Hello,

We supply clinics that fit above-knee amputees. Many of our wearers are heavy, unsteady and walk little, and they fall when a simple knee gives way. Please design a microprocessor-controlled prosthetic knee for them, with the shin tube that carries it on the foot. It must sense the knee's angle and the load on the shin, and set its own resistance. We expect to sell 1,500 a year.

The wearer may weigh 150 kg. We will proof-load the knee at 2,900 N straight down, then cycle it to ISO 10328. It must hold 120 N m against bending, from straight to 65 degrees, and let the wearer down gently into a chair. It must bend at least 105 degrees, and must not push the shin forward when the wearer is seated. If power or electronics fail, it must resist bending and still let itself be straightened.

It has to fit under trousers: 85 mm wide and 110 mm deep at most when straight, with no more than 45 mm above the knee axis. The leg's mass budget leaves 1,115 g for knee and tube. It must run for 24 hours, charge without a plug for weak hands to handle, and meet IP22.

Socket adapters above clamp a standard four-sided pyramid with 15 degree flanks on a dome of 25 mm radius. Our feet carry the same pyramid and dome. The shin tube is the usual 34 mm size with 60 mm of insertion, and the prosthetist cuts it to length in the clinic.

The factory cost should stay under 2,500 euros. We are a machine shop for orthopaedic parts, with two fitters at the bench. No piece may tie one of them up for hours, and tooling must pay for itself in three years.

Kind regards

---

**What the wearer does to the knee**

A 150 kg wearer weighs 1,470 N. Standing on the forefoot, about 130 mm ahead of the shin, that makes 191 N m at the ankle. The knee itself must hold 120 N m while standing. Sitting down is different: the load lasts longer, and the knee has to yield under it.

**Holding 120 N m in a small space**

A friction drum of 21.5 mm radius needs 5.6 kN of friction, so nearly 19 kN of clamping at a coefficient of 0.3. It also grabs, which an unsteady wearer can't use. A rotary oil vane, 60 mm long between radii of 11 and 21.5 mm, needs 117 bar. That is reasonable, but its straight edges and corners are hard to seal, and leakage there lets a standing wearer sink.

I choose a linear hydraulic damper. Its 24 mm piston has one round seal. The rod pin lies 25 mm behind the knee axis and 4 mm above it, and the lower pivot 3 mm behind it and 150 mm below. With the knee straight the lever is 24.2 mm long: 120 N m / 24.2 mm = 5.0 kN, or 110 bar on 452 mm².

**A lever that runs out as the wearer sits**

The lever shortens as the knee bends. At 65 degrees it is 16.0 mm, so 120 N m needs 7.5 kN and 166 bar. At 75 degrees it needs 10.3 kN and 228 bar. A relief valve opens at 230 bar, which caps the force at about 10.4 kN; beyond that the knee sinks against it. The lever reaches dead centre at 98 degrees.

The same geometry keeps a seated shin nearly quiet. A spring behind a floating piston takes up the rod's oil, and its pressure pushes the rod out with 42 to 65 N, which helps the shin forward in walking. At 90 degrees the lever is only 4.2 mm, so at most 0.27 N m remains.

The cylinder is milled from 6061-T6, honed and hard-anodised. At 230 bar the plain 3 mm wall has about 105 MPa at its bore. Cross drillings raise that locally, so every block gets a pressure test.

**Two valves, so that bending and straightening differ**

One valve would tie the two resistances together. Each direction gets its own rotary spool, with opposed ports that balance the oil pressure. The ports are 2.5 mm wide on a 5 mm spool and shut after 60 degrees.

A solenoid would need current to hold a middle setting. A bought 10 mm gear motor stays where it stops, and at 900 deg/s it turns 60 degrees in 67 ms. Its rated 0.03 N m overcomes 12 N of drag at the spool's surface, and its 0.08 N m peak 32 N. The spool seal's drag must be measured against that.

A 0.4 mm bleed hole trails the flexion ports. Parked on it, the valve lets the knee bend only slowly. A capacitor supplies the last move if the cell fails: an estimated 0.38 J at worst, for the 0.24 J needed.

**The frame**

The damper pushes axle and lower pivot apart, so the side walls work in tension and bending. Carbon fibre would be lighter, but laying it up ties up a fitter for each frame. Milling from solid starts with about 4.5 kg of aluminium. An investment casting in A356-T6 suits the cost aim and the two fitters: thick where the force runs, up to 4 mm at the cheeks, and 1.5 to 1.8 mm over most of the idle front. Its bores are machined afterwards. No notch is cut beside the pivot fittings: at 10.4 kN one might yield there and start a crack.

The neck has to be slit so that a collar can clamp the tube, and cyclic bending would start cracks at the slit's end. A stainless liner, 46 mm long and 1.7 mm thick at the rear, is bonded in to bridge it. Ribs above the seat stop the tube's end on about 31 mm². If the collar slipped, 2,900 N would press there with 93 MPa.

**The knee axis holds the cell**

Damper and valves fill the calf, and the board fills the front. A hollow axle has room to spare: 22 mm outside and 19 mm inside, it takes an 18.4 mm lithium-ion cell. With 5.2 kN on each needle bearing, 15 mm from its support, the axle sees 168 MPa. It is 100Cr6 at 58 HRC, because the needles run on it.

The head is milled from 7075-T6. Its forked lever straddles the rod eye, so the 8 mm pin is in double shear at 103 MPa. Bending governs the pin, at an estimated 820 MPa when the relief valve opens; hence hardened steel.

A milled yoke inside the frame takes both end stops, the angle sensor and the board. It centres on the axle, and two 8 mm dowels then hold it, 21.2 mm from the axis. At 120 N m each dowel carries 2.8 kN and bears on about 4.3 mm of boss with 82 MPa.

**Measuring the load at the foot**

Strain gauges sit on a thin part of the titanium foot receiver, 28.6 mm outside and 25 mm inside. At 191 N m it bends at 200 MPa, which gives a good signal well below yield. The tube is 34 x 2 mm aluminium 7075, bonded to the receiver and marked every 5 mm for cutting.

**Processes for 1,500 a year**

Round parts are turned, and the axle, the rod pin and the pivot pins are then hardened and ground. Covers are injection moulded, and open rims lean 4 degrees where mould halves shut on them. Bearings, plain bushes, oil seals, motors and sensors are bought.

**Leads and water**

The varnished board lies in a closed case. Its plugs all differ in their number of poles, so none can be swapped. The valve leads loop past the lower pivot, where the damper moves least. The tube's lead runs up the bore to a plug, with its slack stowed in the tube. A coil on the calf charges the cell without contacts.

**Assembly and service**

The damper is filled and tested alone. The board's leads are plugged on the bench; then yoke, board and damper go into the frame together. Pivot pins and fittings follow, then head, axle, dowels, cell and rod pin. The top cover and the axle caps then snap on, and collar and tube come last. The cell comes out at the right end of the axle, behind a cap and an end screw.

**Check against the brief**

- 120 N m to 65 degrees: missed, otherwise to be tested. The oil holds it to 75 degrees. There I estimate 160 MPa in the frame's waist against a yield of about 200, but the edges of the axle and pivot bores may yield locally. A crack there could make the wearer fall, so before release the walls round those bores must grow until nothing yields at 10.4 kN, which adds mass. At the axle the yoke leaves only 0.6 mm for that inside, so how much must go outside, under the caps, has to be worked out. A shut spool also leaks a little through its 0.01 mm of play. How fast the knee sinks at 120 N m isn't shown, and must be calculated and measured before release.
- 2,900 N and ISO 10328 at 150 kg: to be tested.
- Gentle sitting: to be tested. The relief valve and the short lever leave at most 44 N m of resistance at 90 degrees, and none at 98. What a 150 kg wearer needs there must be worked out first; if it is more, the damper's pivots must move to lengthen the lever.
- Sensing angle and load: to be tested. The magnet is farthest from the angle sensor, and its field there weakest, with the knee fully bent.
- Bend: met, 116 degrees against 105. The polymer stops would see about 150 MPa of contact pressure at 120 N m, which needs a test.
- Seated shin: missed. At 90 degrees up to 0.27 N m still pushes it forward; from 98 degrees on nothing does. The program must shut the extension valve while the wearer sits, and open it once the shin takes load. Before release the chamber above the piston needs its own relief valve for that: with the valve shut at 90 degrees, 36 N m of straightening would bring its 374 mm² to 230 bar. The valve's place, seat and spring have to be worked out.
- Failure: missed, otherwise to be tested. The spools have no return spring, so a jammed gear motor or a dead driver isn't covered. Before release, both valves need a fallback that works without motor or driver, so that the knee resists bending and can be straightened from any angle. A return spring alone can't turn a spool that a jammed motor holds, so a coupling that lets go, or a separate valve, has to be worked out. The model still has the thinner walls round the axle and pivot bores, and it lacks both the relief valve above the piston and this fallback.
- Size: met. Width is 74 mm of 85 over the axle caps, depth about 97 mm of 110, and height above the axis 41 mm of 45.
- Mass: missed. I estimate 1,260 g without oil; the cast frame is the main reason. Can the leg's budget spare 145 g, plus oil and these changes? If not, a bought carbon-fibre frame of equal thickness would save only about 100 g of the cast one's estimated 250 g, and other parts must give the rest.
- 24 hours: to be tested. The 2,000 mAh cell allows 83 mA on average.
- Charging without a plug: met on the knee's side, by the coil; the charger itself is still to be designed.
- IP22: to be tested.
- Pyramid, dome and 34 mm tube: met, with 15 degree flanks, a 25 mm radius and 60 mm of insertion.
- Cost, bench time and payback of the tooling: not costed. The cast frame, moulded covers and bought motors serve it. Parts and tooling must be priced, and the bench work timed, before release.

design.py (build123d, millimetres) builds the pieces and their assembly, and ends with product, the parts list, where each made piece names the folder of its shop programs. Its other words: bodies: what moves as one, the first standing still; joins: how the copies of a body hold; joints: a tree, each at 0 in the pose drawn; holds_by: the pair that keeps a setting, or hand, or load; stops: copies that meet at the end of a range; loops: pins that close a linkage; springs: their two ends; cables: drawn only; order: each copy with the way it comes from, and how far; show: about six seconds of the product at work; stands: false if it is held, hung or bolted down; mounted: what a wall, door or bench holds; part_of: the larger machine; carries: the load of its use; yearly: how many are made in a year; spec: the ratings, loads, sizes and flows of such a product; drives: what moves each axis; tools: tool points with their payload. Part 1 of 4:

FILE: design.py
"""Microprocessor-controlled prosthetic knee with a two-valve hydraulic damper and a sensing shin tube.

x points forward, y to the wearer's left, z up. Sizes of the frame and head count from the knee axis,
those of the damper from its lower pivot, with z along the rod.
"""

import functools
import math

from build123d import *


# ---- Axes
KNEE_Z = 355                        # knee axis over the end of the foot receiver
TUBE_X = 2                          # shin line ahead of the knee axis
PIN_X, PIN_Z = -25, 4               # rod pin in the head's lever
PIVOT_X, PIVOT_Z = -3, -150         # lower pivot of the damper
FLEXION = 116                       # with the 8 degree stops fitted; 124 without them
PYRAMID_LEAN = 7
DAMPER_L = math.hypot(PIN_X - PIVOT_X, PIN_Z - PIVOT_Z)
DAMPER_LEAN = math.degrees(math.atan2(PIVOT_X - PIN_X, PIN_Z - PIVOT_Z))
RUN = 0.04                          # play of running fits
BOND = 0.1                          # play of bonded seats
PRESS = 0.04                        # bushes and fittings are this much over their seats
DRIVE = 0.02                        # and ground pins and inserts this much
BUSH_OVER = PRESS + RUN / 2         # a plain bush's bore is this much over its size until it is pressed in
SPOT_PLAY = 0.3                     # round a flange in its spot face
LEAD_IN = 0.4
KEY_PLAY = 0.02                     # across the flats of a hexagon socket
DRILL_POINT = 118
SHUT_OFF = 4                        # open rims and notches of mouldings lean this much, so that the mould's halves shut on a slope

# Rows: z, rear, front, half width, fullness. Above the calf the rear of each row is cut away.
FRAME_ROWS = [(-216.5, -18.2, 22.2, 20.2, 2), (-204, -19.8, 22.8, 20.9, 2), (-190, -23.2, 23.9, 22.6, 2),
              (-174, -28.8, 26.2, 25.4, 2.1), (-158, -36, 28.7, 27.9, 2.2), (-142, -42.6, 30.6, 29.6, 2.3),
              (-125, -47.3, 31.9, 30.6, 2.35), (-107, -49.9, 32.7, 31.2, 2.4), (-88, -52, 34, 31.5, 2.4),
              (-68, -54.5, 36.6, 31.8, 2.4), (-48, -57.5, 40.5, 32.1, 2.4), (-28, -60, 44.4, 32.4, 2.45),
              (-11, -61, 46.8, 32.7, 2.5), (2, -61, 47.2, 32.9, 2.6), (13, -60, 45.7, 33.1, 2.7), (24, -58, 41.8, 33.3, 2.9)]
FRAME_SECTIONS = 22
# Rows: z, wall in front and behind, wall at the sides
FRAME_WALLS = [(-216.5, 3, 3), (-205, 3, 3), (-190, 2.1, 2.1), (-165, 1.6, 1.6), (-135, 1.5, 1.5), (-107, 1.5, 1.6), (-88, 1.5, 1.8), (-70, 1.5, 1.8),
               (-48, 1.5, 1.5), (0, 1.5, 1.5), (13, 1.8, 1.8), (24, 4.3, 4.3)]
CHEEK_FLAT = 29                     # inside, each side wall is flat from the cheek down to the calf: thickest where the damper pulls on it
FRAME_CUT = 4                       # deeper than any spot face
PIVOT_PAD = (23.3, 11.5)            # inner face and radius of the bosses at the lower pivot
PIVOT_PAD_FLANK = (60, 7)           # their flanks run out into the wall: lean and height
FRAME_TOP, FRAME_END = 19.6, -237.5
CHEEK_R, CHEEK_BLEND, CHEEK_LEAVES = 20.5, 20, 203      # boss round the axle; the rim leaves it at this angle
WAIST_RUN, WAIST_R = 34.2, 42       # rim from the boss to the waist
RIM_END = (-60, -118.6)             # the rim's straight run points here
RIM_R = 2.8
NECK_D, TUBE_D, TUBE_SEAT = 40, 34, 60                  # 34 mm modular tube, 60 mm of insertion
SEAT_D, SEAT_TOP = TUBE_D + 0.05, FRAME_END + TUBE_SEAT
SEAT_RIBS, SEAT_RIB_T, SEAT_RIB_R, SEAT_RIB_TOP = 8, 2.8, 13.5, -172.5
# A bonded steel liner, thickest behind, bridges the cross slot, and could carry the neck's moment alone. A step of 100 N m and 1200 N
# leaves 65 MPa in the casting at the slot's ends and 100 in the liner; 165 N m leave 115 and 180. Its slit drains the calf
LINER_D, LINER_L, LINER_OFFSET, LINER_SLIT = 36.5, 46, 0.5, 1.2
LINER_X = TUBE_X - LINER_OFFSET
LINER_WINDOW, LINER_WINDOW_Z = (16, 29), 27.5           # on its neutral axis
# A saddle on the front wall holds the foot of the board carrier: rear, top, width; middle, width and depth of its notch
SADDLE, SADDLE_NOTCH, SADDLE_FLARE = (18.2, -155.5, 4), (21.4, 3.3, 6.5), 0.7
SLIT_W, RELIEF_D, RELIEF_Y, RELIEF_Z, RELIEF_DROP = 3.4, 4.8, 7, -210, 2.5
FRAME_BREAK = 0.3                   # on the neck's end, its slit and slot, which a hand meets; the rims round the pivot fittings are still sharp in the model

# ---- Knee axle, with the cell inside it
AXLE_D, AXLE_BORE, AXLE_HALF = 22, 19, 33.1
AXLE_THREAD, AXLE_PITCH, AXLE_THREAD_L = 20, 1, 6.4
AXLE_NECK, AXLE_WEB = 16, 1.2                           # shoulder behind the cell
AXLE_FLAT, AXLE_FLAT_Z = (4, 0.4), -25.7                # width and depth of the set screw's flat
INSERT_D, INSERT_BOSS, INSERT_Y = 24, 27.6, (28.45, 33)      # pressed flush into bosses that are bored in line; they face the yoke's ears
INSERT_RELIEF = 1.2                                     # a cone keeps the axle off the end that stands out of the wall
END_SCREW_D, END_SCREW_T, END_SCREW_L, END_SCREW_CUP = 26, 1.3, 4.8, (16.5, 3.6)
SPANNER_D, SPANNER_R = 2.5, 5.8
BEARING_D, BEARING_W, BEARING_Y = 28, 10, 11.2          # drawn-cup needle bearing HK2210
BEARING_SEAT = BEARING_D - 0.03                         # N7 in aluminium
SPACER_BORE, SPACER_WAIST, SPACER_LAND = 24, 26, 3.6      # its set screws bear on the lands
WASHER_D, WASHER_T, WASHER_SPIGOT = 31, 0.9, 1.2        # the spigot keeps it in the head while the axle goes in
CELL_D, CELL_L, CELL_END, CELL_GUARD = 18.4, 50, 23, (14, 2.5)      # the protection circuit is a disc on its end
CELL_PAD_D, CELL_PAD_HOLE, CELL_PAD_T = 15, 8, 3.5
# The leads of cell and coil part under the yoke's ears, where the fingers reach them through the open back
LEAD_PLUG, LEAD_PLUG_AT = (6.2, 3.4, 10), (0, 26, -29)
LEAD_SLOT, LEAD_BUSH, EAR_MID = (7, 3.2), 2.4, 26      # the slot passes the cell's plug, 5 x 2; a slit bush then closes it

# ---- Head
HEAD_HALF, BARREL_R, HUB_R, DRUM_HALF = 22.5, 21.5, 16, 13
DOME_R, DOME_RISE, DOME_TOP = 25, 5, 28.5               # modular pyramid adapter: SR 25 dome
LEVER_TIP, LEVER_R, LEVER_TOP_SLOPE, LEVER_UNDER_SLOPE = (-27.6, 4.7), 10.2, 4, 11
LEVER_BLEND, HUB_BLEND, STOP_BLEND = 8, 3.3, 2.1
# The stop face rests on the bumpers; STOP_TILT further on it lies flat on the yoke, with 135 MPa at 120 N m
STOP_FACE_Z, STOP_TILT, STOP_LUG_R, STOP_LUG_ARC = 7, 1.4, 25, (5, 24)      # the lug's radius, and the angles between which it keeps it
HEAD_EDGE = 0.6
LOBE_R, LOBE_OFFSET, LOBE_ANGLE = 19, 5.5, 217
FORK_HALF, FORK_FLOOR, FORK_ROOF, FORK_LIP, FORK_R = 6.75, -15.8, 14, -23, 3.3
FORK_RELIEF = (-14.3, -9)           # floor and top of the room for the rod eye's collar
ROD_PIN_D, ROD_PIN_HOLLOW, ROD_PIN_WEB = 8, 6, 13
ROD_PIN_LAND, ROD_PIN_END = 15, 7.8                     # it bears close to the eye: 390 MPa at 5 kN, 820 when the relief valve opens
ROD_PIN_FLAT = (4, 0.4)             # for the eye's set screw, square to the load
ROD_BUSH_D, ROD_BUSH_L = 11, 15
MAGNET_D, MAGNET_T, MAGNET_ANGLE, MAGNET_SUNK = 15, 5, 310, 1.4      # wide enough to reach the sensor from the straight knee to the seated one
SPACER_SCREW_Y, SPACER_SCREW_ANGLE = 9.5, 222
HEAD_POCKET, HEAD_POCKET_AT = (12.6, 22), (-3.8, -15.3)      # under the drum: its size; its middle and floor
PAD_CENTRE, PAD_R, PAD_TOP, PAD_FRONT, PAD_W = (-27.3, 2.8), 12.8, 8.5, -24.5, 14.5
PAD_Y, PAD_SCREW_ANGLE, PAD_BLEND = 15, 215, 1
STOP_NORMAL = 265                   # direction in which the pads meet the yoke, in the head

# ---- Pyramid: modular four-sided adapter
PYRAMID_H, PYRAMID_NECK, PYRAMID_SLOPE, PYRAMID_ROOT = 11.3, 11.4, 15, 2.3
PYRAMID_FOOT, PYRAMID_FOOT_T, PYRAMID_ROUND, PYRAMID_CROWN = 16.6, 0.7, 20.6, 1.3
STUD_D, STUD_PITCH, STUD_L, STUD_ROOT_R = 12, 1, 14.3, 0.5
# The solid shim is ground for each knee, to within 0.003, so that 45 N m bring the flanks square to the knee axis: 20 kN of preload, within 8%.
# Only then does the dowel pass the slot in the stud; it takes the leg's twist, 4.5 kN at 50 N m in each of its two planes of shear
SHIM_D, SHIM_BORE, SHIM_T = 16, STUD_D + 0.1, 0.5
SHIM_RANGE = STUD_PITCH / 4         # the slot lines up every half turn, so a shim may be this much thinner or thicker
DOWEL_D, DOWEL_L, DOWEL_R = 4, 32, 18
PYRAMID_SEAT = DOME_TOP + SHIM_T
STUD_SLOT_FLOOR = DOWEL_R + DOWEL_D / 2 + SHIM_RANGE + 0.3 - PYRAMID_SEAT

# ---- Stop yoke. It centres itself on the axle, and is pinned after that
EAR_R, EAR_Y = 15.6, HEAD_HALF + 1
FINGER_X, FINGER_Y, FINGER_TOP, FINGER_EDGE = 16.4, DRUM_HALF + 0.5, 6.5, 1.1      # a rebate at the edge clears the head's fillet
BRIDGE_X, BRIDGE_BOTTOM, YOKE_SHOULDER, YOKE_R = 26.5, -26, 20.5, 3
YOKE_PLAN = [(11, INSERT_Y[0] - 0.05), (26, 24.2), (36, 15.5)]      # its ends follow the frame's hollow
YOKE_POCKET_D, YOKE_POCKET_AT, YOKE_POCKET_Y = 9, (25.5, -12.5), 10
BRIDGE_NOTCH, BRIDGE_NOTCH_FLOOR = 10, -5.5
# Polyurethane of 95 Shore A: the pair takes 11 N m as it is squeezed by a sixth, and then fills its pockets
BUMPER_D, BUMPER_T, BUMPER_PLAY, BUMPER_AT = 6.5, 3, 0.6, (21, 18)
SENSOR_D, SENSOR_L, SENSOR_X = 4, 18, 29.6
# Two dowels under the stop faces take the yoke's moment into bosses in the cheeks. At 120 N m each carries 2.85 kN, and bears on 4.3 mm of boss
# with 83 MPa; a step of 75 N m makes 52
YOKE_PIN_D, YOKE_PIN_L, YOKE_PIN_AT, YOKE_PIN_Y, YOKE_PIN_BORE = 8, 16, (21.2, -1), 30.7, (4.2, 10)
YOKE_BOSS_R, YOKE_GAP = 8, 0.4      # the bosses' faces follow the yoke's ends, this far off

# ---- Covers
CAP_R, CAP_NOSE_R, CAP_NOSE_X, CAP_WAIST = 15.4, 5.5, 21, 11
CAP_BASE, CAP_TOP, CAP_EDGE, CAP_WALL = 26, 36.8, 3.2, 1.2
CAP_SLOPE = (11.8, 2.6)             # the nose falls away from here, by this much
CAP_PANEL, CAP_PANEL_DEPTH, CAP_FLATS = 4.1, 0.35, (9.2, 8.2)   # the right cap's sunk panel: inset, depth; its three flats: distance, width
CAP_PANEL_DRAFT, CAP_PANEL_REACH = 30, 1.7                      # its wall leans; it ends on the nose, this far under the cap's top
CAP_RINGS, CAP_GROOVE = (0.9, 5.3, 10.8), (0.4, 0.15)           # the right cap lacks the outer ring; half width and depth of their grooves
CAP_STUD, CAP_BARB, CAP_BARB_L, CAP_PULL = 6, 0.4, 1.4, 0.15        # the stud is this much too short, and draws the cap down
CAP_PEG_D, CAP_PEG_T, CAP_PEG_L = 4, 1, 4               # a blade stands in the yoke pin's bore and keeps the nose forward
TOP_COVER_PLAN = (-45.6, 41.3, 32.8, 2.3)               # rear, front, half width, fullness
TOP_COVER_CROWN = [(-50, -5), (6, 20.6), (45, 27)]
TOP_COVER_EDGE, TOP_COVER_WALL, TOP_COVER_REAR, HEAD_GAP = 6, 1.5, 6.5, 0.7
PEG_D, PEG_TIP, PEG_AT = 3.4, 2.4, (30.2, 9)
PEG_BARB, PEG_BARB_L, PEG_ROOM = 3, 1.8, 3.3                            # catches under its grommet
LIP_T, LIP_W, LIP_DEEP, LIP_PLAY, LIP_FRONT_Y, LIP_SIDE_X = 1, 4, 3, 0.15, 6, 17      # four ribs stand inside the frame's rim
GROMMET_D, GROMMET_BORE, GROMMET_L, GROMMET_GRIP = 4, 2, 5, 0.2
RECEIVER_AT, RECEIVER_LEAN = (-32.1, -175), 23.3
RECEIVER_R, RECEIVER_TIP_R, RECEIVER_TIP = 18.6, 6.2, 26
RECEIVER_DEEP, RECEIVER_DRAFT, RECEIVER_EDGE, RECEIVER_WALL = 14, 7, 1.4, 1.2
RECEIVER_PEG, RECEIVER_PEG_AT, RECEIVER_PEG_L, RECEIVER_LEAD_AT = 3, -12, 5, 17
RECEIVER_BOSS, RECEIVER_LEAD = (6.4, 4.2), 5.5          # the screw's boss: diameter, depth of its middle; the hole passes the coil's plug
COIL_D, COIL_T, COIL_AT = 22, 1, 3
SUNK_HEAD, SUNK_H = 4.7, 1.1        # ISO 14581 M2.5

# ---- Lower pivot
# The pins are fast in the block and turn in the fittings, so that the damper's force meets the frame in the plane of its wall
FITTING_D, FITTING_BODY, FITTING_NOSE, FITTING_Y = 19, 17.6, 16.8, (22.4, 22.8, 27.6, 29.1)
# Each is piloted and screwed into its lug with 15 N m, and its fitting then shuts the flange in. 8 kN hold the flange down up to 22 N m;
# the pin brings 11 N m when the straight knee holds 120
TRUNNION_D, TRUNNION_Y, TRUNNION_FLANGE = 12, (10.9, 29.3), (16, 1.3)
TRUNNION_PILOT, TRUNNION_THREAD, TRUNNION_PITCH = (11, 3), 10, 1
TRUNNION_MOUTH, TRUNNION_KEY = (8.5, 6), 5              # the cap's seat, and the hexagon behind it
PIVOT_BUSH_D, PIVOT_BUSH_L = 14, 6
PIVOT_CAP_D, PIVOT_CAP_T, PIVOT_CAP_EDGE = 13, 2.6, 1.6
PIVOT_CAP_STEM, PIVOT_CAP_WALL, PIVOT_CAP_GRIP = 3.6, 1.1, 0.15     # a hollow stem, which a thumb presses home

# ---- Damper
# Near straight the lever is 24.2 long, and 120 N m make 5 kN and 110 bar. The relief valve opens at 230 bar, 10.4 kN: the knee holds 120 N m up to
# 75 degrees and 100 N m up to 79. It then lets the knee sink against that force, and its jet is wide, so that the pressure rises no further.
# Beyond that the wearer sits: the lever runs out toward its dead centre at 98 degrees
HOLDING_NM, OIL_BAR = 120, 230
BLOCK_D, BLOCK_TOP, BLOCK_END = 30, 95, -15
BORE_D, BORE_FLOOR = 24, 37.5
BORE_TOP, BORE_LEAD_IN = 86.4, 30   # a cone of this half angle leads the seals into cylinder and reservoir
GLAND_THREAD, GLAND_PITCH, GLAND_THREAD_L = 26, 1, 5.8
TANK_D, TANK_TOP, TANK_MOUTH = 22, 23.5, 6.5            # reservoir; below its mouth it is as wide as its thread's core
TANK_THREAD, TANK_PITCH, TANK_THREAD_L = 24, 1, 6
BOSS_REAR, BOSS_FRONT, BOSS_HALF, BOSS_Z, BOSS_CORNER = -27.5, -11, 18, (13.5, 52), 5
BOSS_FOOT, BOSS_FOOT_R = (13.5, 28.5), 3.3              # under the valves the boss is this narrow, up to this height
FLOOR_POCKET_D, FLOOR_POCKET_AT, FLOOR_POCKET_Y = 9, (2, 30.5), 7       # in the sides of the floor under the cylinder
THERMISTOR_D, THERMISTOR_T = 8, 3   # bonded into the right one, between the oil of cylinder and reservoir
LUG_R, LUG_Y, LUG_EYE, LUG_FOOT, LUG_BLEND = 10.2, 21, 10, 15.2, 6.5
RIB_HALF, RIB_STEPS, RIB_ROOT = 3.8, [(64, -27.5), (84.8, -22.6), (88.5, -20.6)], 5.4      # top and rear of each step
VALVE_X, VALVE_Y, VALVE_D, VALVE_FLOOR = -18.5, 9, 9, 30.5
VALVE_THREAD, VALVE_PITCH, VALVE_THREAD_L = 10, 0.5, 5.5
VALVE_NOSE, VALVE_STEP = 8, 37.1    # the cavity is stepped, so that the lower seal passes the inlet
VALVE_CORE, VALVE_MOUTH, VALVE_LEAD_IN = 9.6, 45, 41
DRAIN_D, PORT_D, RISER_D, RISER_X = 4, 2.5, 3.3, -16.9
UPPER_PORT_Z, INLET_Z, OUTLET_Z = 81, 39, 22
PLUG_D, PLUG_L = 4, 4               # sealing expanders, which swell to the size of their seats
FILL_THREAD, FILL_L, BONDED_T = 4, 5, 1                 # fill screw and check plug are tightened on bonded seals
CHECK_SEAT, CHECK_BALL, CHECK_POCKET, CHECK_THREAD = 3, 4, 5, 6
CHECK_PLUG_L, CHECK_DEPTH = 8, 7.5  # seat to plug
CHECK_SPRING = {"wire": 0.3, "outer": 4, "active_coils": 5, "free_length": 6}      # opens at 0.35 bar
# The check valve in the floor: a pin stops its ball, and the oil goes round the spring. It loses 3 bar at 100 cm3/s, a swing of 500 deg/s
FLOOR_CHECK_X, CHECK_LIFT, CHECK_PIN = -4.5, 1.5, 2.4
RETAINER_THREAD, RETAINER_PITCH, RETAINER_L, RETAINER_HEAD, RETAINER_PORTS = 10, 0.75, 4.6, (11.6, 1), (4, 1.8, 3)      # ports: count, diameter, radius
RELIEF_VALVE_X, RELIEF_SEAT, RELIEF_SEAT_Z, RELIEF_SCREW_L = 5.7, 1.7, 36, 3
RELIEF_JET, RELIEF_POINT = 1.5, 140                     # the jet is in the screw; the pocket's flat point lets the ball sit on the seat's edge
RELIEF_SPRING = {"wire": 0.9, "outer": 4.8, "active_coils": 3.5, "free_length": 8}      # 52 N on the ball; its screw is set on the test bench
ROD_D, ROD_THREAD, ROD_PITCH, ROD_STUD_L, ROD_HOLLOW_L = 10, 8, 1, 10, 42
PISTON_TOP, PISTON_L, PISTON_SEAL_Z = 81, 10.5, -7.4
PISTON_GROOVE_D, PISTON_GROOVE_W = 19.1, 2.2            # for a PTFE piston seal of the light series, which an O-ring presses out
PISTON_SEAL_T, PISTON_SEAL_W = 0.95, 2
WEAR_RING_Z, WEAR_RING_W, WEAR_RING_T = -3, 2.5, 1.5
GLAND_END, GLAND_TOP, GLAND_D, GLAND_CROWN, GLAND_RIM = 82.5, 98.5, 29, 22, 0.8
GLAND_SEAL_Z, ROD_SEAL_Z, GLAND_SPANNER_R = BORE_TOP - 2, 92, 9
GUIDE_D, GUIDE_L, WIPER_D, WIPER_L = 12, 6, 14, 3
EYE_R, EYE_W, EYE_DROP, EYE_COLLAR, EYE_NECK = 8.8, 13, 25, (11.2, 3), 7.6
EYE_THREAD, EYE_STUD_L, EYE_SCREW, EYE_SCREW_L, EYE_CROWN = 6, 9, 4, 5, 7
FLOAT_TOP, FLOAT_L, FLOAT_CUP = 20, 6.5, (10, 3)       # diameter and floor of its hollow
# 203 to 316 N keeps the oil at 5.3 to 8.3 bar, which pushes the rod out with 42 to 65 N against about 30 N of seal friction.
# A step takes the peened wire from 620 to 910 MPa; at its shortest it stays 2.3 above solid
TANK_SPRING = {"wire": 2.6, "outer": 20, "active_coils": 5, "free_length": 41}
SPRING_FLOOR, SPRING_CUP, SPRING_PLUG_HEAD, SPRING_PLUG_KEY = -16, 20.5, (28, 3), 8
# The motor's tongue stands 1.4 deep in the spool's slot before its thread catches. Each valve's zero is taught on the flow bench
SPOOL_D, SPOOL_PLAY, SPOOL_BORE, SPOOL_TOP, SPOOL_SEAL_Z, SPOOL_SLOT = 5, 0.01, 3, 49.4, 43.8, (1.6, 4.2)
SPOOL_ROOF, SPOOL_DRAIN, SPOOL_DRAIN_Z = 42.6, 1, 42.8
# The ports shut at 60 degrees. A bleed hole that trails them stays wide open to 70, and shuts at 80. Parked on it at 65, the flexion valve lets the knee
# yield with 65 deg/s under 80 N m, and 5 N m take a fully bent knee back over dead centre in half a second
SPOOL_BLEED, SPOOL_BLEED_ANGLE = 0.4, -45
SLEEVE_CONE_Z, SLEEVE_LEAD_IN = 47.9, 20                # a cone of this half angle leads the spool's seal into the bore
SLEEVE_SEALS, SLEEVE_WAIST, SLEEVE_SLOT = [(VALVE_NOSE, 34.5), (VALVE_D, 43.3)], (7.4, 3.15), (1.6, 1)
MOTOR_D, MOTOR_L, MOTOR_NOSE, MOTOR_NOSE_L, MOTOR_PITCH, MOTOR_SHAFT = 10, 28, 6, 2.5, 0.5, 3
SEAL_GROOVES = {1: (0.8, 1.3), 1.5: (1.2, 2), 2: (1.65, 2.65)}      # O-ring cord: depth and width of its groove
SHELL_HALF, SHELL_FRONT, SHELL_REAR, SHELL_WALL = 19.5, 5, -28.8, 1.3
SHELL_KNEE, SHELL_TOP_REAR, SHELL_BEVEL, SHELL_SPINE = 64, -18.2, 5.5, (-21.6, 5.5)
SHELL_RIM, SHELL_SCREWS = 52.6, (55.5, 61)

# ---- Collar and shin tube
COLLAR_D, COLLAR_H, COLLAR_TOP = 44.8, 19, -217
COLLAR_REAR, COLLAR_LUG, COLLAR_CORNER, COLLAR_GAP = -29.4, (9.5, 21.3), 3.3, 3.4
CLAMP_X, CLAMP_D, CLAMP_L, CLAMP_HEAD_Y, CLAMP_BORE = -23.7, 5, 35, 16.3, 9.5
BARREL_D, BARREL_Y = 8, 14.5
TUBE_WALL, TUBE_END = 2, 26
# The cutting scale: bars along the tube, left and right in turn, round-bottomed so that they start no crack
TICK_FIRST, TICK_STEP, TICKS, TICK_Y, TICK_DEPTH, TICK_BALL = 25, 5, 24, 0.7, 0.12, 3.175
# The bung stays in the frame and anchors the knee's lead, which goes in by the slit; the tube's top slides over it and squeezes the slit shut
BUNG_D, BUNG_T, BUNG_HOLE, BUNG_SLIT = 30.2, 5, 2.8, 0.6
BUNG_SEAT, BUNG_TOP = TUBE_D - 2 * TUBE_WALL, SEAT_TOP + 3
FOOT_H, FOOT_D, FOOT_END_D, FOOT_TOP_D, FOOT_BELLY = 23, 42, 37, 37, (13, 18)
FOOT_ROOM, FOOT_ROOM_H, FOOT_MOUTH = 28, 17.2, 32       # modular pyramid receiver, seats on an SR 25 dome
FOOT_SCREW_D, FOOT_SCREW_L, FOOT_SCREW_R, FOOT_SCREW_Z = 8, 16, 23, 8.8
# Load element; the leads' holes lie on its neutral axis
GAUGE_D, GAUGE_BORE, GAUGE_Z, GAUGE_RUN_OUT, FOOT_WEB = 28.6, 25, (25, 39), 4, 2
SPIGOT_D, SPIGOT_BORE, SPIGOT_TOP, SPIGOT_ROOT = 30.4, 27, 68, 1
AMPLIFIER_Z = 54                    # the load board lies on the step between the two bores
TUBE_PLUG_D, TUBE_PLUG_L, TUBE_PLUG_AT = 7, 24, (7, 3, 96)
GAUGE_SIZE, GAUGE_LEAD, GAUGE_MIDDLE = (6, 6, 0.3), 1.5, sum(GAUGE_Z) / 2
SEAL_RING_D, SEAL_RING_BORE, SEAL_RING_T = 35.6, 29.6, 3.7

# ---- Electronics
BOARD_AT, BOARD_LEAN = (20.2, -152), 5
BOARD_W, BOARD_L, BOARD_T, BOARD_CORNER = 26, 120, 1.2, 2
BOARD_HOLES, BOARD_HOLE = (11.5, 59, 108.5), 2.4
# Carrier and cover make a case round the varnished board; silicone closes its seam and the notches of the leads.
# The plugs lie inside it, and are wider than the notches, so that none can back out
CARRIER_T, CARRIER_GAP, CARRIER_RIB, CARRIER_BOSS = 1.2, 1.3, 1.2, 5.4
CASE_WALL, CASE_PLAY, CASE_ROOM = 1.1, 0.2, 4.3
CASE_NOTCH = 0.7                                        # at the rim each notch is this much wider than its poles
CASE_BOSS, CASE_WELL, CASE_FLOOR = 6, 4.2, 1.3          # the screws' wells
LAMP_AT, LIGHT_PIPE = (-8.6, 67.3), (3, 3.8)            # diameter and length
BEEPER_AT, SOUND_HOLE, SOUND_MESH = (6.6, 68.6), 5, (8, 0.2)
CASE_TOP = BOARD_T + CASE_ROOM + CASE_WALL
BOARD_SCREW, BOARD_INSERT = 2, (3, 2.5)                 # heat-set inserts: diameter and length
CARRIER_HEAD, CARRIER_SCREW = (22, 140), (7, 134)       # width and end of its flange; its screws
CARRIER_FOOT, FOOT_PAD = (8, 9.3), (3.6, 5.5, 1.2)      # width and end of its foot; the rubber channel on it: thickness, height and floor
AMPLIFIER_D, AMPLIFIER_T, AMPLIFIER_SOCKET, GAUGE_PADS_X = SPIGOT_BORE - 0.3, 1, (0, 1.5), 8
SOCKET_H, SOCKET_L, SOCKET_PITCH = 2.9, 2.6, 1          # JST SH: its height, from its middle to its mouth, and from pole to pole
PLUG_OUT, PLUG_H = 2, 2.8                               # its plug stands this far out, and is a pitch wider than its poles
SOCKET_IN = SOCKET_L + PLUG_OUT + 0.2                   # from the board's edge
# Each socket's place on the board, the direction in which it opens, and its poles; the cell's plug lies within its low socket.
# No two share a count of poles; the oil thermistor has the first two of the flexion valve's
SOCKETS = {"cell": (-9.6, 110, 180, 3), "angle sensor": (0, BOARD_L - SOCKET_IN, 90, 4), "flexion valve": (BOARD_W / 2 - SOCKET_IN, 36, 0, 8),
           "extension valve": (SOCKET_IN - BOARD_W / 2, 37, 180, 6), "tube": (0, SOCKET_IN, 270, 5), "coil": (BOARD_W / 2 - SOCKET_IN, 110, 0, 2)}

BASE = (Align.CENTER, Align.CENTER, Align.MIN)
HANG = (Align.CENTER, Align.CENTER, Align.MAX)
SIDES = (-1, 1)


def ball_over(d):
    """How far a valve ball's centre stands from a seat or a spring's end of this bore."""
    return math.sqrt(CHECK_BALL ** 2 - d ** 2) / 2


SEAT_BALL, SPRING_BALL = ball_over(CHECK_SEAT), ball_over(CHECK_SPRING["outer"] - 2 * CHECK_SPRING["wire"])
CHECK_SPRING_L = CHECK_DEPTH - SEAT_BALL - SPRING_BALL
REAR_SEAT_X = BOSS_REAR - BONDED_T + CHECK_PLUG_L + CHECK_DEPTH
FLOOR_SEAT_Z = BORE_FLOOR - RETAINER_L - CHECK_DEPTH
RELIEF_BALL_Z = RELIEF_SEAT_Z - ball_over(RELIEF_SEAT)
RELIEF_SPRING_L = RELIEF_BALL_Z - ball_over(RELIEF_SPRING["outer"] - 2 * RELIEF_SPRING["wire"]) - TANK_TOP - RELIEF_SCREW_L
TANK_SPRING_L = FLOAT_TOP - FLOAT_L - SPRING_FLOOR
SLEEVE_NOSE_Z = BOSS_Z[1] - MOTOR_NOSE_L - 0.8
ROD_L = DAMPER_L - EYE_DROP - PISTON_TOP
PISTON_GROOVE = [PISTON_SEAL_Z + side * PISTON_GROOVE_W / 2 for side in SIDES]
WEAR_RING_GROOVE = [WEAR_RING_Z + side * (WEAR_RING_W + 0.15) / 2 for side in SIDES]
TUBE_L = KNEE_Z + SEAT_TOP - TUBE_END


def polar(radius, angle, centre=(0, 0)):
    return (centre[0] + radius * math.cos(math.radians(angle)), centre[1] + radius * math.sin(math.radians(angle)))


def up(z):
    return Pos(0, 0, z)


def in_side_view(point, y=0):
    return Vector(point[0], y, point[1])


FORWARD, UP = Vector(1, 0, 0), Vector(0, 0, 1)
PYRAMID_AXIS = in_side_view(polar(1, 90 + PYRAMID_LEAN))
RECEIVER_PLANE = Plane(in_side_view(RECEIVER_AT), x_dir=(0, -1, 0), z_dir=in_side_view(polar(1, 180 + RECEIVER_LEAN)))
BOARD_PLANE = Plane(in_side_view(BOARD_AT), x_dir=(0, -1, 0), z_dir=in_side_view(polar(1, 180 - BOARD_LEAN)))


# ---- Features that several pieces share
def hole(at, along, d, depth, **more):
    """A drilled hole, `depth` at its full diameter. More words: tap, tap_depth, pitch, ream, countersink, point."""
    return {"at": tuple(Vector(at)), "along": tuple(Vector(along).normalized()), "d": d, "depth": depth, **more}


def point_of(d, angle=DRILL_POINT):
    return d / 2 / math.tan(math.radians(angle / 2))


def drill(holes):
    """Takes the holes out of the piece that is being built."""
    for h in holes:
        top = Plane(h["at"], z_dir=h["along"])
        cuts = [Solid.make_cylinder(h.get("ream", h["d"]) / 2, h["depth"] + 1, top.offset(-1)),
                Solid.make_cone(h["d"] / 2, 0, point_of(h["d"], h.get("point", DRILL_POINT)), top.offset(h["depth"]))]
        if "tap" in h:
            cuts.append(Solid.make_cylinder(h["tap"] / 2, h["tap_depth"] + 1, top.offset(-1)))
        if "countersink" in h:
            cuts.append(Solid.make_cone(h["countersink"] / 2 + 1, 0, h["countersink"] / 2 + 1, top.offset(-1)))
        for cut in cuts:
            add(cut, mode=Mode.SUBTRACT)


def turned(*points, mode=Mode.ADD):
    """Revolves a half section of (radius, z) about z."""
    with BuildSketch(Plane.XZ) as section:
        Polygon(*points, align=None)
    revolve(section.sketch, Axis.Z, mode=mode)


def ring(outer, inner, z0, z1, mode=Mode.ADD):
    turned((inner / 2, z0), (outer / 2, z0), (outer / 2, z1), (inner / 2, z1), mode=mode)


def seal_groove(d, cord, z, inside=False):
    """The groove of an O-ring that seals on the diameter d."""
    depth, width = SEAL_GROOVES[cord]
    ring(*((d + 2 * depth, d - 1) if inside else (d + 1, d - 2 * depth)), z - width / 2, z + width / 2, Mode.SUBTRACT)


def stud(d, pitch, z0, z1):
    """Half section of a male thread from its shoulder z0 to its tip z1, with relief and chamfer."""
    way, root = math.copysign(1, z1 - z0), d / 2 - 0.7 * pitch
    return [(root, z0), (root, z0 + way * 1.6 * pitch), (d / 2, z0 + way * 1.6 * pitch), (d / 2, z1 - way * 0.7 * pitch), (root, z1)]


def corner_at(builder, point):
    return builder.vertices().sort_by_distance((*point, 0))[0]


def smooth(rows, count):
    """Rows at even steps, on curves that pass through the given ones and never overshoot them."""
    steps = [b[0] - a[0] for a, b in zip(rows, rows[1:])]
    rates = [[(v - u) / h for u, v in zip(a, b)] for a, b, h in zip(rows, rows[1:], steps)]
    slopes = [rates[0], *([2 * p * q / (p + q) if p * q > 0 else 0 for p, q in zip(a, b)] for a, b in zip(rates, rates[1:])), rates[-1]]
    out = []
    for i in range(count):
        z = rows[0][0] + i * sum(steps) / (count - 1)
        k = max(j for j in range(len(steps)) if rows[j][0] <= z + 1e-9)
        t, h = (z - rows[k][0]) / steps[k], steps[k]
        out.append([(1 + 2 * t) * (1 - t) ** 2 * a + t * (1 - t) ** 2 * h * p + t * t * (3 - 2 * t) * b + t * t * (t - 1) * h * q
                    for a, b, p, q in zip(rows[k], rows[k + 1], slopes[k], slopes[k + 1])])
    return out


def oval(z, rear, front, half, fullness, points=24):
    """A level section: fullness 2 is an ellipse, more is squarer."""
    through = []
    for k in range(points):
        c, s = polar(1, 180 - 360 * k / points)
        r = (abs(c) ** fullness + abs(s) ** fullness) ** (-1 / fullness)
        through.append(Vector((front + rear) / 2 + (front - rear) / 2 * r * c, half * r * s, z))
    return Wire([Edge.make_spline(through, periodic=True, parameters=list(range(points + 1)))])


# ---- Frame
SKIN_ROWS = smooth(FRAME_ROWS, FRAME_SECTIONS)
FLOOR_ROW = 2
ROOM_FLOOR = SKIN_ROWS[FLOOR_ROW][0]


@functools.cache
def frame_skin():
    return Solid.make_loft([oval(*row) for row in SKIN_ROWS])


def room_rows():
    """Sections of the frame's hollow."""
    rows = []
    for k, ((z, rear, front, half, fullness), (_, ends, sides)) in enumerate(zip(SKIN_ROWS, smooth(FRAME_WALLS, FRAME_SECTIONS))):
        low, high = SKIN_ROWS[max(k - 1, 0)], SKIN_ROWS[min(k + 1, len(SKIN_ROWS) - 1)]
        inset = [wall * math.hypot(1, (high[i] - low[i]) / (high[0] - low[0])) for i, wall in ((1, ends), (2, ends), (3, sides))]
        rows.append((z, rear + inset[0], front - inset[1], half - inset[2], fullness))
    return rows


@functools.cache
def frame_room():
    return Solid.make_loft([oval(*row) for row in room_rows()[FLOOR_ROW:]])


@functools.cache
def frame_outside():
    """The frame as one solid: skin, rounded rim, neck and the axle's bosses."""
    leave = polar(CHEEK_R, CHEEK_LEAVES)
    blend_x = math.sqrt((CHEEK_R + CHEEK_BLEND) ** 2 - (FRAME_TOP + CHEEK_BLEND) ** 2)
    crest = polar(CHEEK_R, math.degrees(math.atan2(FRAME_TOP + CHEEK_BLEND, blend_x)))
    far = -RIM_END[0]
    with BuildPart() as body:
        add(frame_skin())
        with BuildSketch(Plane.XZ):
            with BuildLine():
                FilletPolyline(leave, polar(WAIST_RUN, CHEEK_LEAVES + 90, leave), RIM_END, radius=WAIST_R)
                Polyline(RIM_END, (-far, FRAME_END), (far, FRAME_END), (far, FRAME_TOP), (blend_x, FRAME_TOP))
                RadiusArc((blend_x, FRAME_TOP), crest, CHEEK_BLEND)
                ThreePointArc(crest, (-CHEEK_R, 0), leave)
            make_face()
        extrude(amount=far, both=True, mode=Mode.INTERSECT)
        skin = body.faces().sort_by(SortBy.AREA)[-1]
        fillet([e for e in skin.edges() if e.bounding_box().min.Z > RIM_END[1] and e.bounding_box().size.Y > 0.01], RIM_R)
        with Locations((TUBE_X, 0, FRAME_END)):
            Cylinder(NECK_D / 2, FRAME_ROWS[0][0] - FRAME_END, align=BASE)
        Cylinder(INSERT_BOSS / 2, 2 * INSERT_Y[1], rotation=(90, 0, 0))
    return body.part


@functools.cache
def seat_ribs():
    """Ribs that carry the tube's seat up into the calf and give it a shoulder."""
    with BuildPart() as ribs:
        with BuildSketch(Plane.XY.offset(SEAT_RIB_TOP)):
            with Locations((TUBE_X, 0)):
                with PolarLocations(SEAT_RIB_R, SEAT_RIBS, start_angle=180 / SEAT_RIBS):
                    Rectangle(TUBE_D / 2, SEAT_RIB_T, align=(Align.MIN, Align.CENTER))
        extrude(amount=ROOM_FLOOR - 1 - SEAT_RIB_TOP)
    return ribs.part


def on_receiver(along, height=0, across=0):
    return RECEIVER_PLANE.from_local_coords((across, along, height))


def yoke_bosses():
    """Bosses round the yoke's dowels, which run forward into the wall."""
    with BuildPart() as bosses:
        with BuildSketch(Plane.XZ):
            with Locations((YOKE_PIN_AT[0] + YOKE_BOSS_R, YOKE_PIN_AT[1])):
                SlotCenterToCenter(2 * YOKE_BOSS_R, 2 * YOKE_BOSS_R)
        extrude(amount=CAP_TOP, both=True)
        (x0, y0), (x1, y1) = YOKE_PLAN[:2]
        face = [(x, y0 + YOKE_GAP + (x - x0) * (y1 - y0) / (x1 - x0)) for x in (0, 2 * x1)]
        with BuildSketch():
            Polygon(*[(x, -y) for x, y in face], *face[::-1], align=None)
        extrude(amount=2 * YOKE_BOSS_R, both=True, mode=Mode.SUBTRACT)
    return bosses.part


def saddle():
    (rear, top, width), (middle, notch, depth) = SADDLE, SADDLE_NOTCH
    half = [(notch / 2, top - depth), (notch / 2, top - 2 * SADDLE_FLARE), (notch / 2 + SADDLE_FLARE, top)]
    with BuildPart() as rib:
        with BuildSketch(Plane.XZ):
            with Locations((rear, top)):
                Rectangle(SEAT_RIB_R, top - ROOM_FLOOR + 1, align=(Align.MIN, Align.MAX))
            Polygon(*[(middle + x, z) for x, z in half], *[(middle - x, z) for x, z in half[::-1]], align=None, mode=Mode.SUBTRACT)
        extrude(amount=width / 2, both=True)
    return rib.part

@functools.cache
def frame_hollow():
    """The room in the frame, less its flats, its ribs, the saddle and the bosses of yoke, pivot and receiver; the last two run down into the wall."""
    (face, radius), (lean, height) = PIVOT_PAD, PIVOT_PAD_FLANK
    with BuildPart() as hollow:
        add(frame_room())
        Box(-2 * FRAME_END, 2 * CHEEK_FLAT, -2 * FRAME_END, mode=Mode.INTERSECT)
        add(seat_ribs(), mode=Mode.SUBTRACT)
        add(saddle(), mode=Mode.SUBTRACT)
        add(yoke_bosses(), mode=Mode.SUBTRACT)
        for side in SIDES:
            with BuildSketch(Plane.XZ.offset(side * face)):
                with Locations((PIVOT_X, PIVOT_Z - radius)):
                    SlotCenterToCenter(2 * radius, 2 * radius, rotation=90)
            extrude(amount=side * height, taper=-lean, mode=Mode.SUBTRACT)
        with Locations(on_receiver(RECEIVER_TIP, -RECEIVER_BOSS[1]) + Vector(0, 0, RECEIVER_BOSS[0] * 2 / 3)):
            Cylinder(RECEIVER_BOSS[0] / 2, 3 * RECEIVER_BOSS[0], align=HANG, mode=Mode.SUBTRACT)
    return hollow.part


FRAME_HOLES = [hole(on_receiver(RECEIVER_TIP), -RECEIVER_PLANE.z_dir, 2.05, 10, tap=2.5, tap_depth=9),
               hole(on_receiver(RECEIVER_LEAD_AT), -RECEIVER_PLANE.z_dir, RECEIVER_LEAD, 9),
               hole(on_receiver(RECEIVER_PEG_AT), -RECEIVER_PLANE.z_dir, RECEIVER_PEG + 0.1, 7)]


def relief_slot():
    """The neck's slit and the cross slot that ends it, seen from behind."""
    root = (0, RELIEF_Z - RELIEF_DROP)
    with BuildSketch(Plane.YZ.offset(TUBE_X)) as slot:
        with Locations(root):
            Rectangle(SLIT_W, root[1] - FRAME_END + SLIT_W, align=(Align.CENTER, Align.MAX))
        for side in SIDES:
            SlotArc(Edge.make_line(root, (side * RELIEF_Y, RELIEF_Z)), SLIT_W + 0.2)
            with Locations((side * RELIEF_Y, RELIEF_Z)):
                Circle(RELIEF_D / 2)
    return slot.sketch


def neck_breaks():
    """What is broken off the neck's end and off both lips of its slit."""
    r, lip = NECK_D / 2, FRAME_BREAK + SLIT_W / 2
    point = lip - math.sqrt(r ** 2 - lip ** 2)
    with BuildPart() as breaks:
        turned((r - FRAME_BREAK - 1, -1), (r + 1, -1), (r + 1, FRAME_BREAK + 1))
        with BuildSketch():
            Polygon((point, 0), (point - SLIT_W, SLIT_W), (point - SLIT_W, -SLIT_W), align=None)
        extrude(amount=FRAME_ROWS[0][0] - FRAME_END)
    return breaks.part


def make_frame():
    with BuildPart() as frame:
        add(frame_outside())
        add(frame_hollow(), mode=Mode.SUBTRACT)
        with Locations((TUBE_X, 0, FRAME_END)):
            Cylinder(SEAT_D / 2, TUBE_SEAT, align=BASE, mode=Mode.SUBTRACT)
            Cylinder(BUNG_SEAT / 2, BUNG_TOP - FRAME_END, align=BASE, mode=Mode.SUBTRACT)
        with Locations((LINER_X, 0, FRAME_END)):
            Cylinder((LINER_D + BOND) / 2, LINER_L, align=BASE, mode=Mode.SUBTRACT)
            Cone((LINER_D + BOND + LEAD_IN) / 2, (LINER_D + BOND) / 2, LEAD_IN / 2, align=BASE, mode=Mode.SUBTRACT)
        extrude(relief_slot(), -NECK_D, mode=Mode.SUBTRACT)
        skin = frame.faces().sort_by(SortBy.AREA)[-1]
        chamfer(skin.edges().filter_by_position(Axis.Z, RELIEF_Z - RELIEF_D, RELIEF_Z + RELIEF_D), FRAME_BREAK)
        with Locations((TUBE_X, 0, FRAME_END)):
            add(neck_breaks(), mode=Mode.SUBTRACT)
        for x, z, through, spot, floor in ((0, 0, INSERT_D, INSERT_BOSS + SPOT_PLAY, INSERT_Y[1]),
                                           (PIVOT_X, PIVOT_Z, FITTING_BODY, FITTING_D + SPOT_PLAY, FITTING_Y[2])):
            for side in SIDES:
                with Locations(Plane((x, side * floor, z), z_dir=(0, side, 0))):
                    Cylinder(through / 2, floor, align=HANG, mode=Mode.SUBTRACT)
                    Cylinder(spot / 2, FRAME_CUT, align=BASE, mode=Mode.SUBTRACT)
        with Locations(in_side_view(YOKE_PIN_AT)):
            Cylinder(YOKE_PIN_D / 2, 2 * CAP_TOP, rotation=(90, 0, 0), mode=Mode.SUBTRACT)
        drill(FRAME_HOLES)
    return frame.part


def liner_outside():
    r, edge = LINER_D / 2, LEAD_IN / 2
    with BuildPart() as body:
        turned((0, 0), (r, 0), (r, LINER_L - edge), (r - edge, LINER_L), (0, LINER_L))
    return body.part


def liner_bore():
    r, edge = SEAT_D / 2, LEAD_IN * 3 / 4
    with BuildPart() as body:
        turned((0, 0), (r + edge, 0), (r, edge), (r, LINER_L), (0, LINER_L))
    return body.part


def liner_window():
    with BuildSketch(Plane.XZ) as window:
        with Locations((0, LINER_WINDOW_Z)):
            SlotOverall(*LINER_WINDOW[::-1], rotation=90)
    return window.sketch


def make_neck_liner():
    """It is bonded on a mandrel that the ribs centre, with its slit under the neck's."""
    with BuildPart() as liner:
        add(liner_outside())
        with Locations((LINER_OFFSET, 0, 0)):
            add(liner_bore(), mode=Mode.SUBTRACT)
        extrude(liner_window(), LINER_D, both=True, mode=Mode.SUBTRACT)
        Box(LINER_D, LINER_SLIT, LINER_L, align=(Align.MAX, Align.CENTER, Align.MIN), mode=Mode.SUBTRACT)
    return liner.part


def make_axle_insert():
    (inner, outer), r, bore, edge = INSERT_Y, (INSERT_D + DRIVE) / 2, AXLE_D / 2, LEAD_IN / 2
    with BuildPart() as insert:
        turned((bore + edge, inner), (r - edge, inner), (r, inner + LEAD_IN), (r, outer), (bore + edge, outer), (bore, outer - edge), (bore, inner + INSERT_RELIEF))
    return insert.part


# ---- Stop yoke: ears round the axle, and a bridge that takes both end stops, the angle sensor and the board
STOP_ANGLE = STOP_NORMAL + FLEXION
STOP_OFFSET = Vector(PAD_CENTRE).dot(Vector(polar(1, STOP_NORMAL))) + PAD_R


def on_board(across, along, height=0):
    return BOARD_PLANE.from_local_coords((across, along, height))


def yoke_section():
    """The yoke from the side, as it is extruded."""
    normal = polar(1, STOP_ANGLE)
    on_stop = lambda z: ((STOP_OFFSET - z * normal[1]) / normal[0], z)
    front = lambda z: (on_board(0, 0, -CARRIER_GAP).X + (z - on_board(0, 0, -CARRIER_GAP).Z) * math.tan(math.radians(BOARD_LEAN)), z)
    shoulder = (YOKE_SHOULDER, FINGER_TOP)
    touch = math.degrees(math.atan2(FINGER_TOP, YOKE_SHOULDER) + math.acos(EAR_R / math.hypot(*shoulder)))
    with BuildSketch(Plane.XZ) as section:
        Circle(EAR_R)
        Polygon(on_stop(0), on_stop(BRIDGE_BOTTOM), front(BRIDGE_BOTTOM), front(FINGER_TOP), shoulder, polar(EAR_R, touch), align=None)
    return section.sketch


YOKE_HOLES = [*(hole(on_board(side * CARRIER_SCREW[0], CARRIER_SCREW[1], -CARRIER_GAP), BOARD_PLANE.z_dir, 2.05, 9, tap=2.5, tap_depth=8) for side in SIDES),
              hole((0, -EAR_MID, EAR_R), -UP, 2.5, 9, tap=3, tap_depth=8),
              hole((SENSOR_X, 0, BRIDGE_BOTTOM), UP, SENSOR_D + BOND, SENSOR_L),
              *(hole((PEG_AT[0], side * PEG_AT[1], FINGER_TOP), -UP, d, depth) for side in SIDES
                for d, depth in ((GROMMET_D - GROMMET_GRIP, GROMMET_L), (PEG_ROOM, GROMMET_L + PEG_BARB_L + 0.5)))]


def yoke_plan():
    half = [(-2 * EAR_R, YOKE_PLAN[0][1]), *YOKE_PLAN]
    with BuildSketch() as plan:
        Polygon(*[(x, -y) for x, y in half], *half[::-1], align=None)
    return plan.sketch


def lead_slot(grip=0):
    with BuildSketch() as slot:
        SlotOverall(LEAD_SLOT[0] + grip, LEAD_SLOT[1] + grip)
    return slot.sketch


def make_stop_yoke():
    outside = YOKE_PLAN[0][1]
    with BuildPart() as yoke:
        extrude(yoke_section(), CAP_TOP, both=True)
        extrude(yoke_plan(), 2 * EAR_R, both=True, mode=Mode.INTERSECT)
        with BuildSketch():
            for x, half in ((FINGER_X, EAR_Y), (BRIDGE_X, FINGER_Y)):
                with Locations((x, 0)):
                    Rectangle(4 * EAR_R, 2 * half, align=(Align.MAX, Align.CENTER))
        extrude(amount=2 * EAR_R, both=True, mode=Mode.SUBTRACT)
        fillet([e for e in yoke.edges().filter_by(Axis.Z) if abs(e.center().X - BRIDGE_X) < 0.01], YOKE_R)
        for x, z in ((YOKE_SHOULDER, FINGER_TOP), (FINGER_X + FINGER_EDGE, FINGER_TOP - FINGER_EDGE)):
            with Locations((x, 0, z)):
                Box(EAR_R, 2 * EAR_Y, EAR_R, align=(Align.MAX, Align.CENTER, Align.MIN), mode=Mode.SUBTRACT)
        for side in SIDES:
            with Locations(Plane((0, side * outside, 0), z_dir=(0, -side, 0))):
                Cylinder(AXLE_D / 2, outside, align=BASE, mode=Mode.SUBTRACT)
                Cone(AXLE_D / 2 + LEAD_IN, AXLE_D / 2, LEAD_IN, align=BASE, mode=Mode.SUBTRACT)
            with Locations(Plane(in_side_view(YOKE_POCKET_AT, side * YOKE_POCKET_Y), z_dir=(0, side, 0))):
                Cylinder(YOKE_POCKET_D / 2, outside, align=BASE, mode=Mode.SUBTRACT)
        with Locations((BRIDGE_X, 0, BRIDGE_NOTCH_FLOOR)):
            Box(2 * EAR_R, BRIDGE_NOTCH, EAR_R, align=BASE, mode=Mode.SUBTRACT)
        with Locations(in_side_view(YOKE_PIN_AT)):
            Cylinder(YOKE_PIN_D / 2, 2 * outside, rotation=(90, 0, 0), mode=Mode.SUBTRACT)
        with Locations(*[(BUMPER_AT[0], side * BUMPER_AT[1], STOP_FACE_Z - BUMPER_T) for side in SIDES]):
            Cylinder(BUMPER_D / 2, BUMPER_T, align=BASE, mode=Mode.SUBTRACT)
        extrude(Pos(0, EAR_MID) * lead_slot(), -EAR_R, mode=Mode.SUBTRACT)
        drill(YOKE_HOLES)
    return yoke.part


def make_bumper():
    with BuildPart() as bumper:
        Cylinder((BUMPER_D - BUMPER_PLAY) / 2, BUMPER_T, align=BASE)
    return bumper.part


# ---- Knee axle; its z is the product's y
def axle_blank():
    r, end, thread = (AXLE_D - RUN / 2) / 2, AXLE_HALF, AXLE_HALF - AXLE_THREAD_L
    with BuildPart() as axle:
        turned((AXLE_THREAD / 2, -end), (r - LEAD_IN, -end), (r, LEAD_IN - end), (r, end - LEAD_IN), (r - LEAD_IN, end),
               (AXLE_THREAD / 2, end), (AXLE_THREAD / 2, thread), (AXLE_BORE / 2, thread), (AXLE_BORE / 2, CELL_END + AXLE_WEB),
               (AXLE_NECK / 2, CELL_END + AXLE_WEB), (AXLE_NECK / 2, CELL_END), (AXLE_BORE / 2, CELL_END),
               (AXLE_BORE / 2, -thread), (AXLE_THREAD / 2, -thread))
    return axle.part


def make_knee_axle():
    with BuildPart() as axle:
        add(axle_blank())
        with Locations((0, AXLE_FLAT[1] - AXLE_D / 2, AXLE_FLAT_Z)):
            Box(AXLE_D, 2, AXLE_FLAT[0], align=(Align.CENTER, Align.MAX, Align.CENTER), mode=Mode.SUBTRACT)
        extrude(Plane.XZ * Pos(0, EAR_MID) * lead_slot(), -AXLE_D, mode=Mode.SUBTRACT)
    return axle.part


END_SCREW_HOLES = [hole((side * SPANNER_R, 0, END_SCREW_T), (0, 0, -1), SPANNER_D, END_SCREW_T + END_SCREW_L) for side in SIDES]


def end_screw_blank():
    cup, depth = END_SCREW_CUP
    with BuildPart() as screw:
        turned((CAP_STUD / 2, END_SCREW_T), (END_SCREW_D / 2 - LEAD_IN, END_SCREW_T), (END_SCREW_D / 2, END_SCREW_T - LEAD_IN),
               (END_SCREW_D / 2, 0), *stud(AXLE_THREAD, AXLE_PITCH, 0, -END_SCREW_L), (cup / 2, -END_SCREW_L),
               (cup / 2, depth - END_SCREW_L), (CAP_STUD / 2, depth - END_SCREW_L))
    return screw.part


def make_axle_screw():
    with BuildPart() as screw:
        add(end_screw_blank())
        drill(END_SCREW_HOLES)
    return screw.part


def make_thrust_washer():
    with BuildPart() as washer:
        bore, spigot = AXLE_D / 2 + 0.15, (BEARING_SEAT + 2 * PRESS) / 2
        turned((bore, -WASHER_SPIGOT), (spigot - 0.3, -WASHER_SPIGOT), (spigot, 0.3 - WASHER_SPIGOT), (spigot, 0), (WASHER_D / 2, 0),
               (WASHER_D / 2, WASHER_T), (bore, WASHER_T))
    return washer.part


def make_bearing_spacer():
    with BuildPart() as spacer:
        ring(BEARING_D - 0.1, SPACER_BORE, -BEARING_Y, BEARING_Y)
        ring(BEARING_D, SPACER_WAIST, SPACER_LAND - BEARING_Y, BEARING_Y - SPACER_LAND, Mode.SUBTRACT)
    return spacer.part


def make_cell_pad():
    with BuildPart() as pad:
        ring(CELL_PAD_D, CELL_PAD_HOLE, 0, CELL_PAD_T)
    return pad.part


# ---- Head
def lever_outline():
    """The lever from the side: its round tip, and flanks that run in to the hub."""
    top, under = polar(LEVER_R, 90 + LEVER_TOP_SLOPE, LEVER_TIP), polar(LEVER_R, 270 - LEVER_UNDER_SLOPE, LEVER_TIP)
    with BuildSketch() as lever:
        with BuildLine():
            ThreePointArc(top, polar(LEVER_R, 180, LEVER_TIP), under)
            Polyline(under, polar(DOME_R, -LEVER_UNDER_SLOPE, under), polar(DOME_R, LEVER_TOP_SLOPE, top), top)
        make_face()
    return lever.sketch


def under_stop_face():
    """All that lies under the head's stop face, from the side."""
    with BuildSketch() as under:
        with Locations(Rot(0, 0, STOP_TILT) * Pos(0, FINGER_TOP)):
            Rectangle(4 * DOME_R, 2 * DOME_R, align=(Align.CENTER, Align.MAX))
    return under.sketch


def stop_lug():
    """The lug that covers the bumpers: an arc about the knee axis, and flanks that run into the barrel."""
    (low, high), flank = STOP_LUG_ARC, math.degrees(math.acos(BARREL_R / STOP_LUG_R))
    with BuildSketch() as lug:
        with BuildLine():
            RadiusArc(polar(STOP_LUG_R, high), polar(STOP_LUG_R, low), STOP_LUG_R)
            Polyline(polar(STOP_LUG_R, low), polar(BARREL_R, low - flank), (0, 0), polar(BARREL_R, high + flank), polar(STOP_LUG_R, high))
        make_face()
    return lug.sketch


def head_outline(drum):
    """The head from the side: in the middle (drum), or at its ends, where the hub is cut back for the yoke's fingers."""
    with BuildSketch(Plane.XZ) as outline:
        Circle(BARREL_R)
        add(stop_lug())
        if drum:
            with Locations(polar(LOBE_OFFSET, LOBE_ANGLE)):
                Circle(LOBE_R)
        else:
            add(under_stop_face(), mode=Mode.SUBTRACT)
            Circle(HUB_R)
        add(lever_outline())
        fillet(corner_at(outline, polar(BARREL_R, 133)), LEVER_BLEND)
        fillet(corner_at(outline, polar(LOBE_R + LOBE_OFFSET, 197) if drum else polar(HUB_R, 211)), HUB_BLEND)
        if not drum:
            fillet(corner_at(outline, (HUB_R, STOP_FACE_Z)), STOP_BLEND)
    return outline.sketch


def towards(radius, angle, y=0, centre=(0, 0)):
    """A point on a circle in the side view, and the way from it to the circle's centre."""
    return in_side_view(polar(radius, angle, centre), y), in_side_view(polar(-1, angle))


HEAD_HOLES = [hole(PYRAMID_AXIS * DOME_TOP, -PYRAMID_AXIS, STUD_D - STUD_PITCH, 19, tap=STUD_D, pitch=STUD_PITCH, tap_depth=17.5),
              *(hole(*towards(LOBE_R + LOBE_OFFSET, SPACER_SCREW_ANGLE, side * SPACER_SCREW_Y), 2.5, 13, tap=3, tap_depth=12, countersink=4.4) for side in SIDES),
              *(hole(*towards(LEVER_R, PAD_SCREW_ANGLE, side * PAD_Y, LEVER_TIP), 2.05, 5, tap=2.5, tap_depth=4.2) for side in SIDES)]


@functools.cache
def head_blank():
    """The head before its fork is slotted and its small holes are drilled."""
    with BuildPart() as head:
        with Locations(Plane(PYRAMID_AXIS * DOME_RISE, x_dir=(-1, 0, 0), z_dir=(0, 1, 0))):
            Sphere(DOME_R)
        Box(3 * DOME_R, 2 * HEAD_HALF - 1, 3 * DOME_R, mode=Mode.INTERSECT)
        with Locations(Plane(PYRAMID_AXIS * DOME_TOP, z_dir=PYRAMID_AXIS)):
            Box(DOME_R, DOME_R, DOME_R, align=BASE, mode=Mode.SUBTRACT)
        for side in SIDES:
            extrude(Plane.XZ.offset(side * DRUM_HALF) * under_stop_face(), DOME_R, dir=(0, -side, 0), mode=Mode.SUBTRACT)
        extrude(head_outline(drum=True), DRUM_HALF, both=True)
        extrude(head_outline(drum=False), HEAD_HALF, both=True)
        chamfer([e for k in (0, -1) for e in head.faces().sort_by(Axis.Y)[k].edges()], HEAD_EDGE)
        for x, z, d in ((0, 0, BEARING_SEAT), (PIN_X, PIN_Z, ROD_BUSH_D)):
            for side in SIDES:
                with Locations(Plane((x, side * HEAD_HALF, z), z_dir=(0, -side, 0))):
                    Cylinder(d / 2, 2 * DOME_R, mode=Mode.SUBTRACT)
                    Cone(d / 2 + LEAD_IN, d / 2, LEAD_IN, align=BASE, mode=Mode.SUBTRACT)
    return head.part


def head_pocket():
    with BuildSketch(Plane(in_side_view(HEAD_POCKET_AT))) as pocket:
        RectangleRounded(*HEAD_POCKET, FORK_R)
    return pocket.sketch


def make_head():
    with BuildPart() as head:
        add(head_blank())
        for floor, roof in (FORK_RELIEF, (FORK_FLOOR, FORK_ROOF), (FORK_LIP, DOME_R)):
            with BuildSketch(Plane.YZ.offset(floor)):
                with Locations((0, roof)):
                    RectangleRounded(2 * FORK_HALF, 3 * DOME_R, FORK_R, align=(Align.CENTER, Align.MAX))
            extrude(amount=-DOME_R, mode=Mode.SUBTRACT)
        extrude(head_pocket(), -DOME_R, mode=Mode.SUBTRACT)
        with Locations(facing(*towards(BARREL_R, MAGNET_ANGLE))):
            Cylinder((MAGNET_D + BOND) / 2, MAGNET_T + MAGNET_SUNK, align=BASE, mode=Mode.SUBTRACT)
        with Locations(PYRAMID_AXIS * DOWEL_R):
            Cylinder(DOWEL_D / 2, 2 * DOME_R, rotation=(90, 0, 0), mode=Mode.SUBTRACT)
        drill(HEAD_HOLES)
    return head.part


def pyramid_blank():
    r, foot, thread = PYRAMID_ROUND / 2, PYRAMID_FOOT / 2, stud(STUD_D, STUD_PITCH, 0, -STUD_L)
    with BuildPart() as pyramid:
        with BuildSketch(Plane.XZ) as section:
            Polygon((0, PYRAMID_H), (foot - 1.5, PYRAMID_H), (r, PYRAMID_H - PYRAMID_CROWN), (r, PYRAMID_H - 2 * PYRAMID_CROWN),
                    (foot, PYRAMID_ROOT - SHIM_T), (foot, 0), *thread, (0, -STUD_L), align=None)
            fillet([corner_at(section, point) for point in thread[:2]], STUD_ROOT_R)
        revolve(axis=Axis.Z)
    return pyramid.part
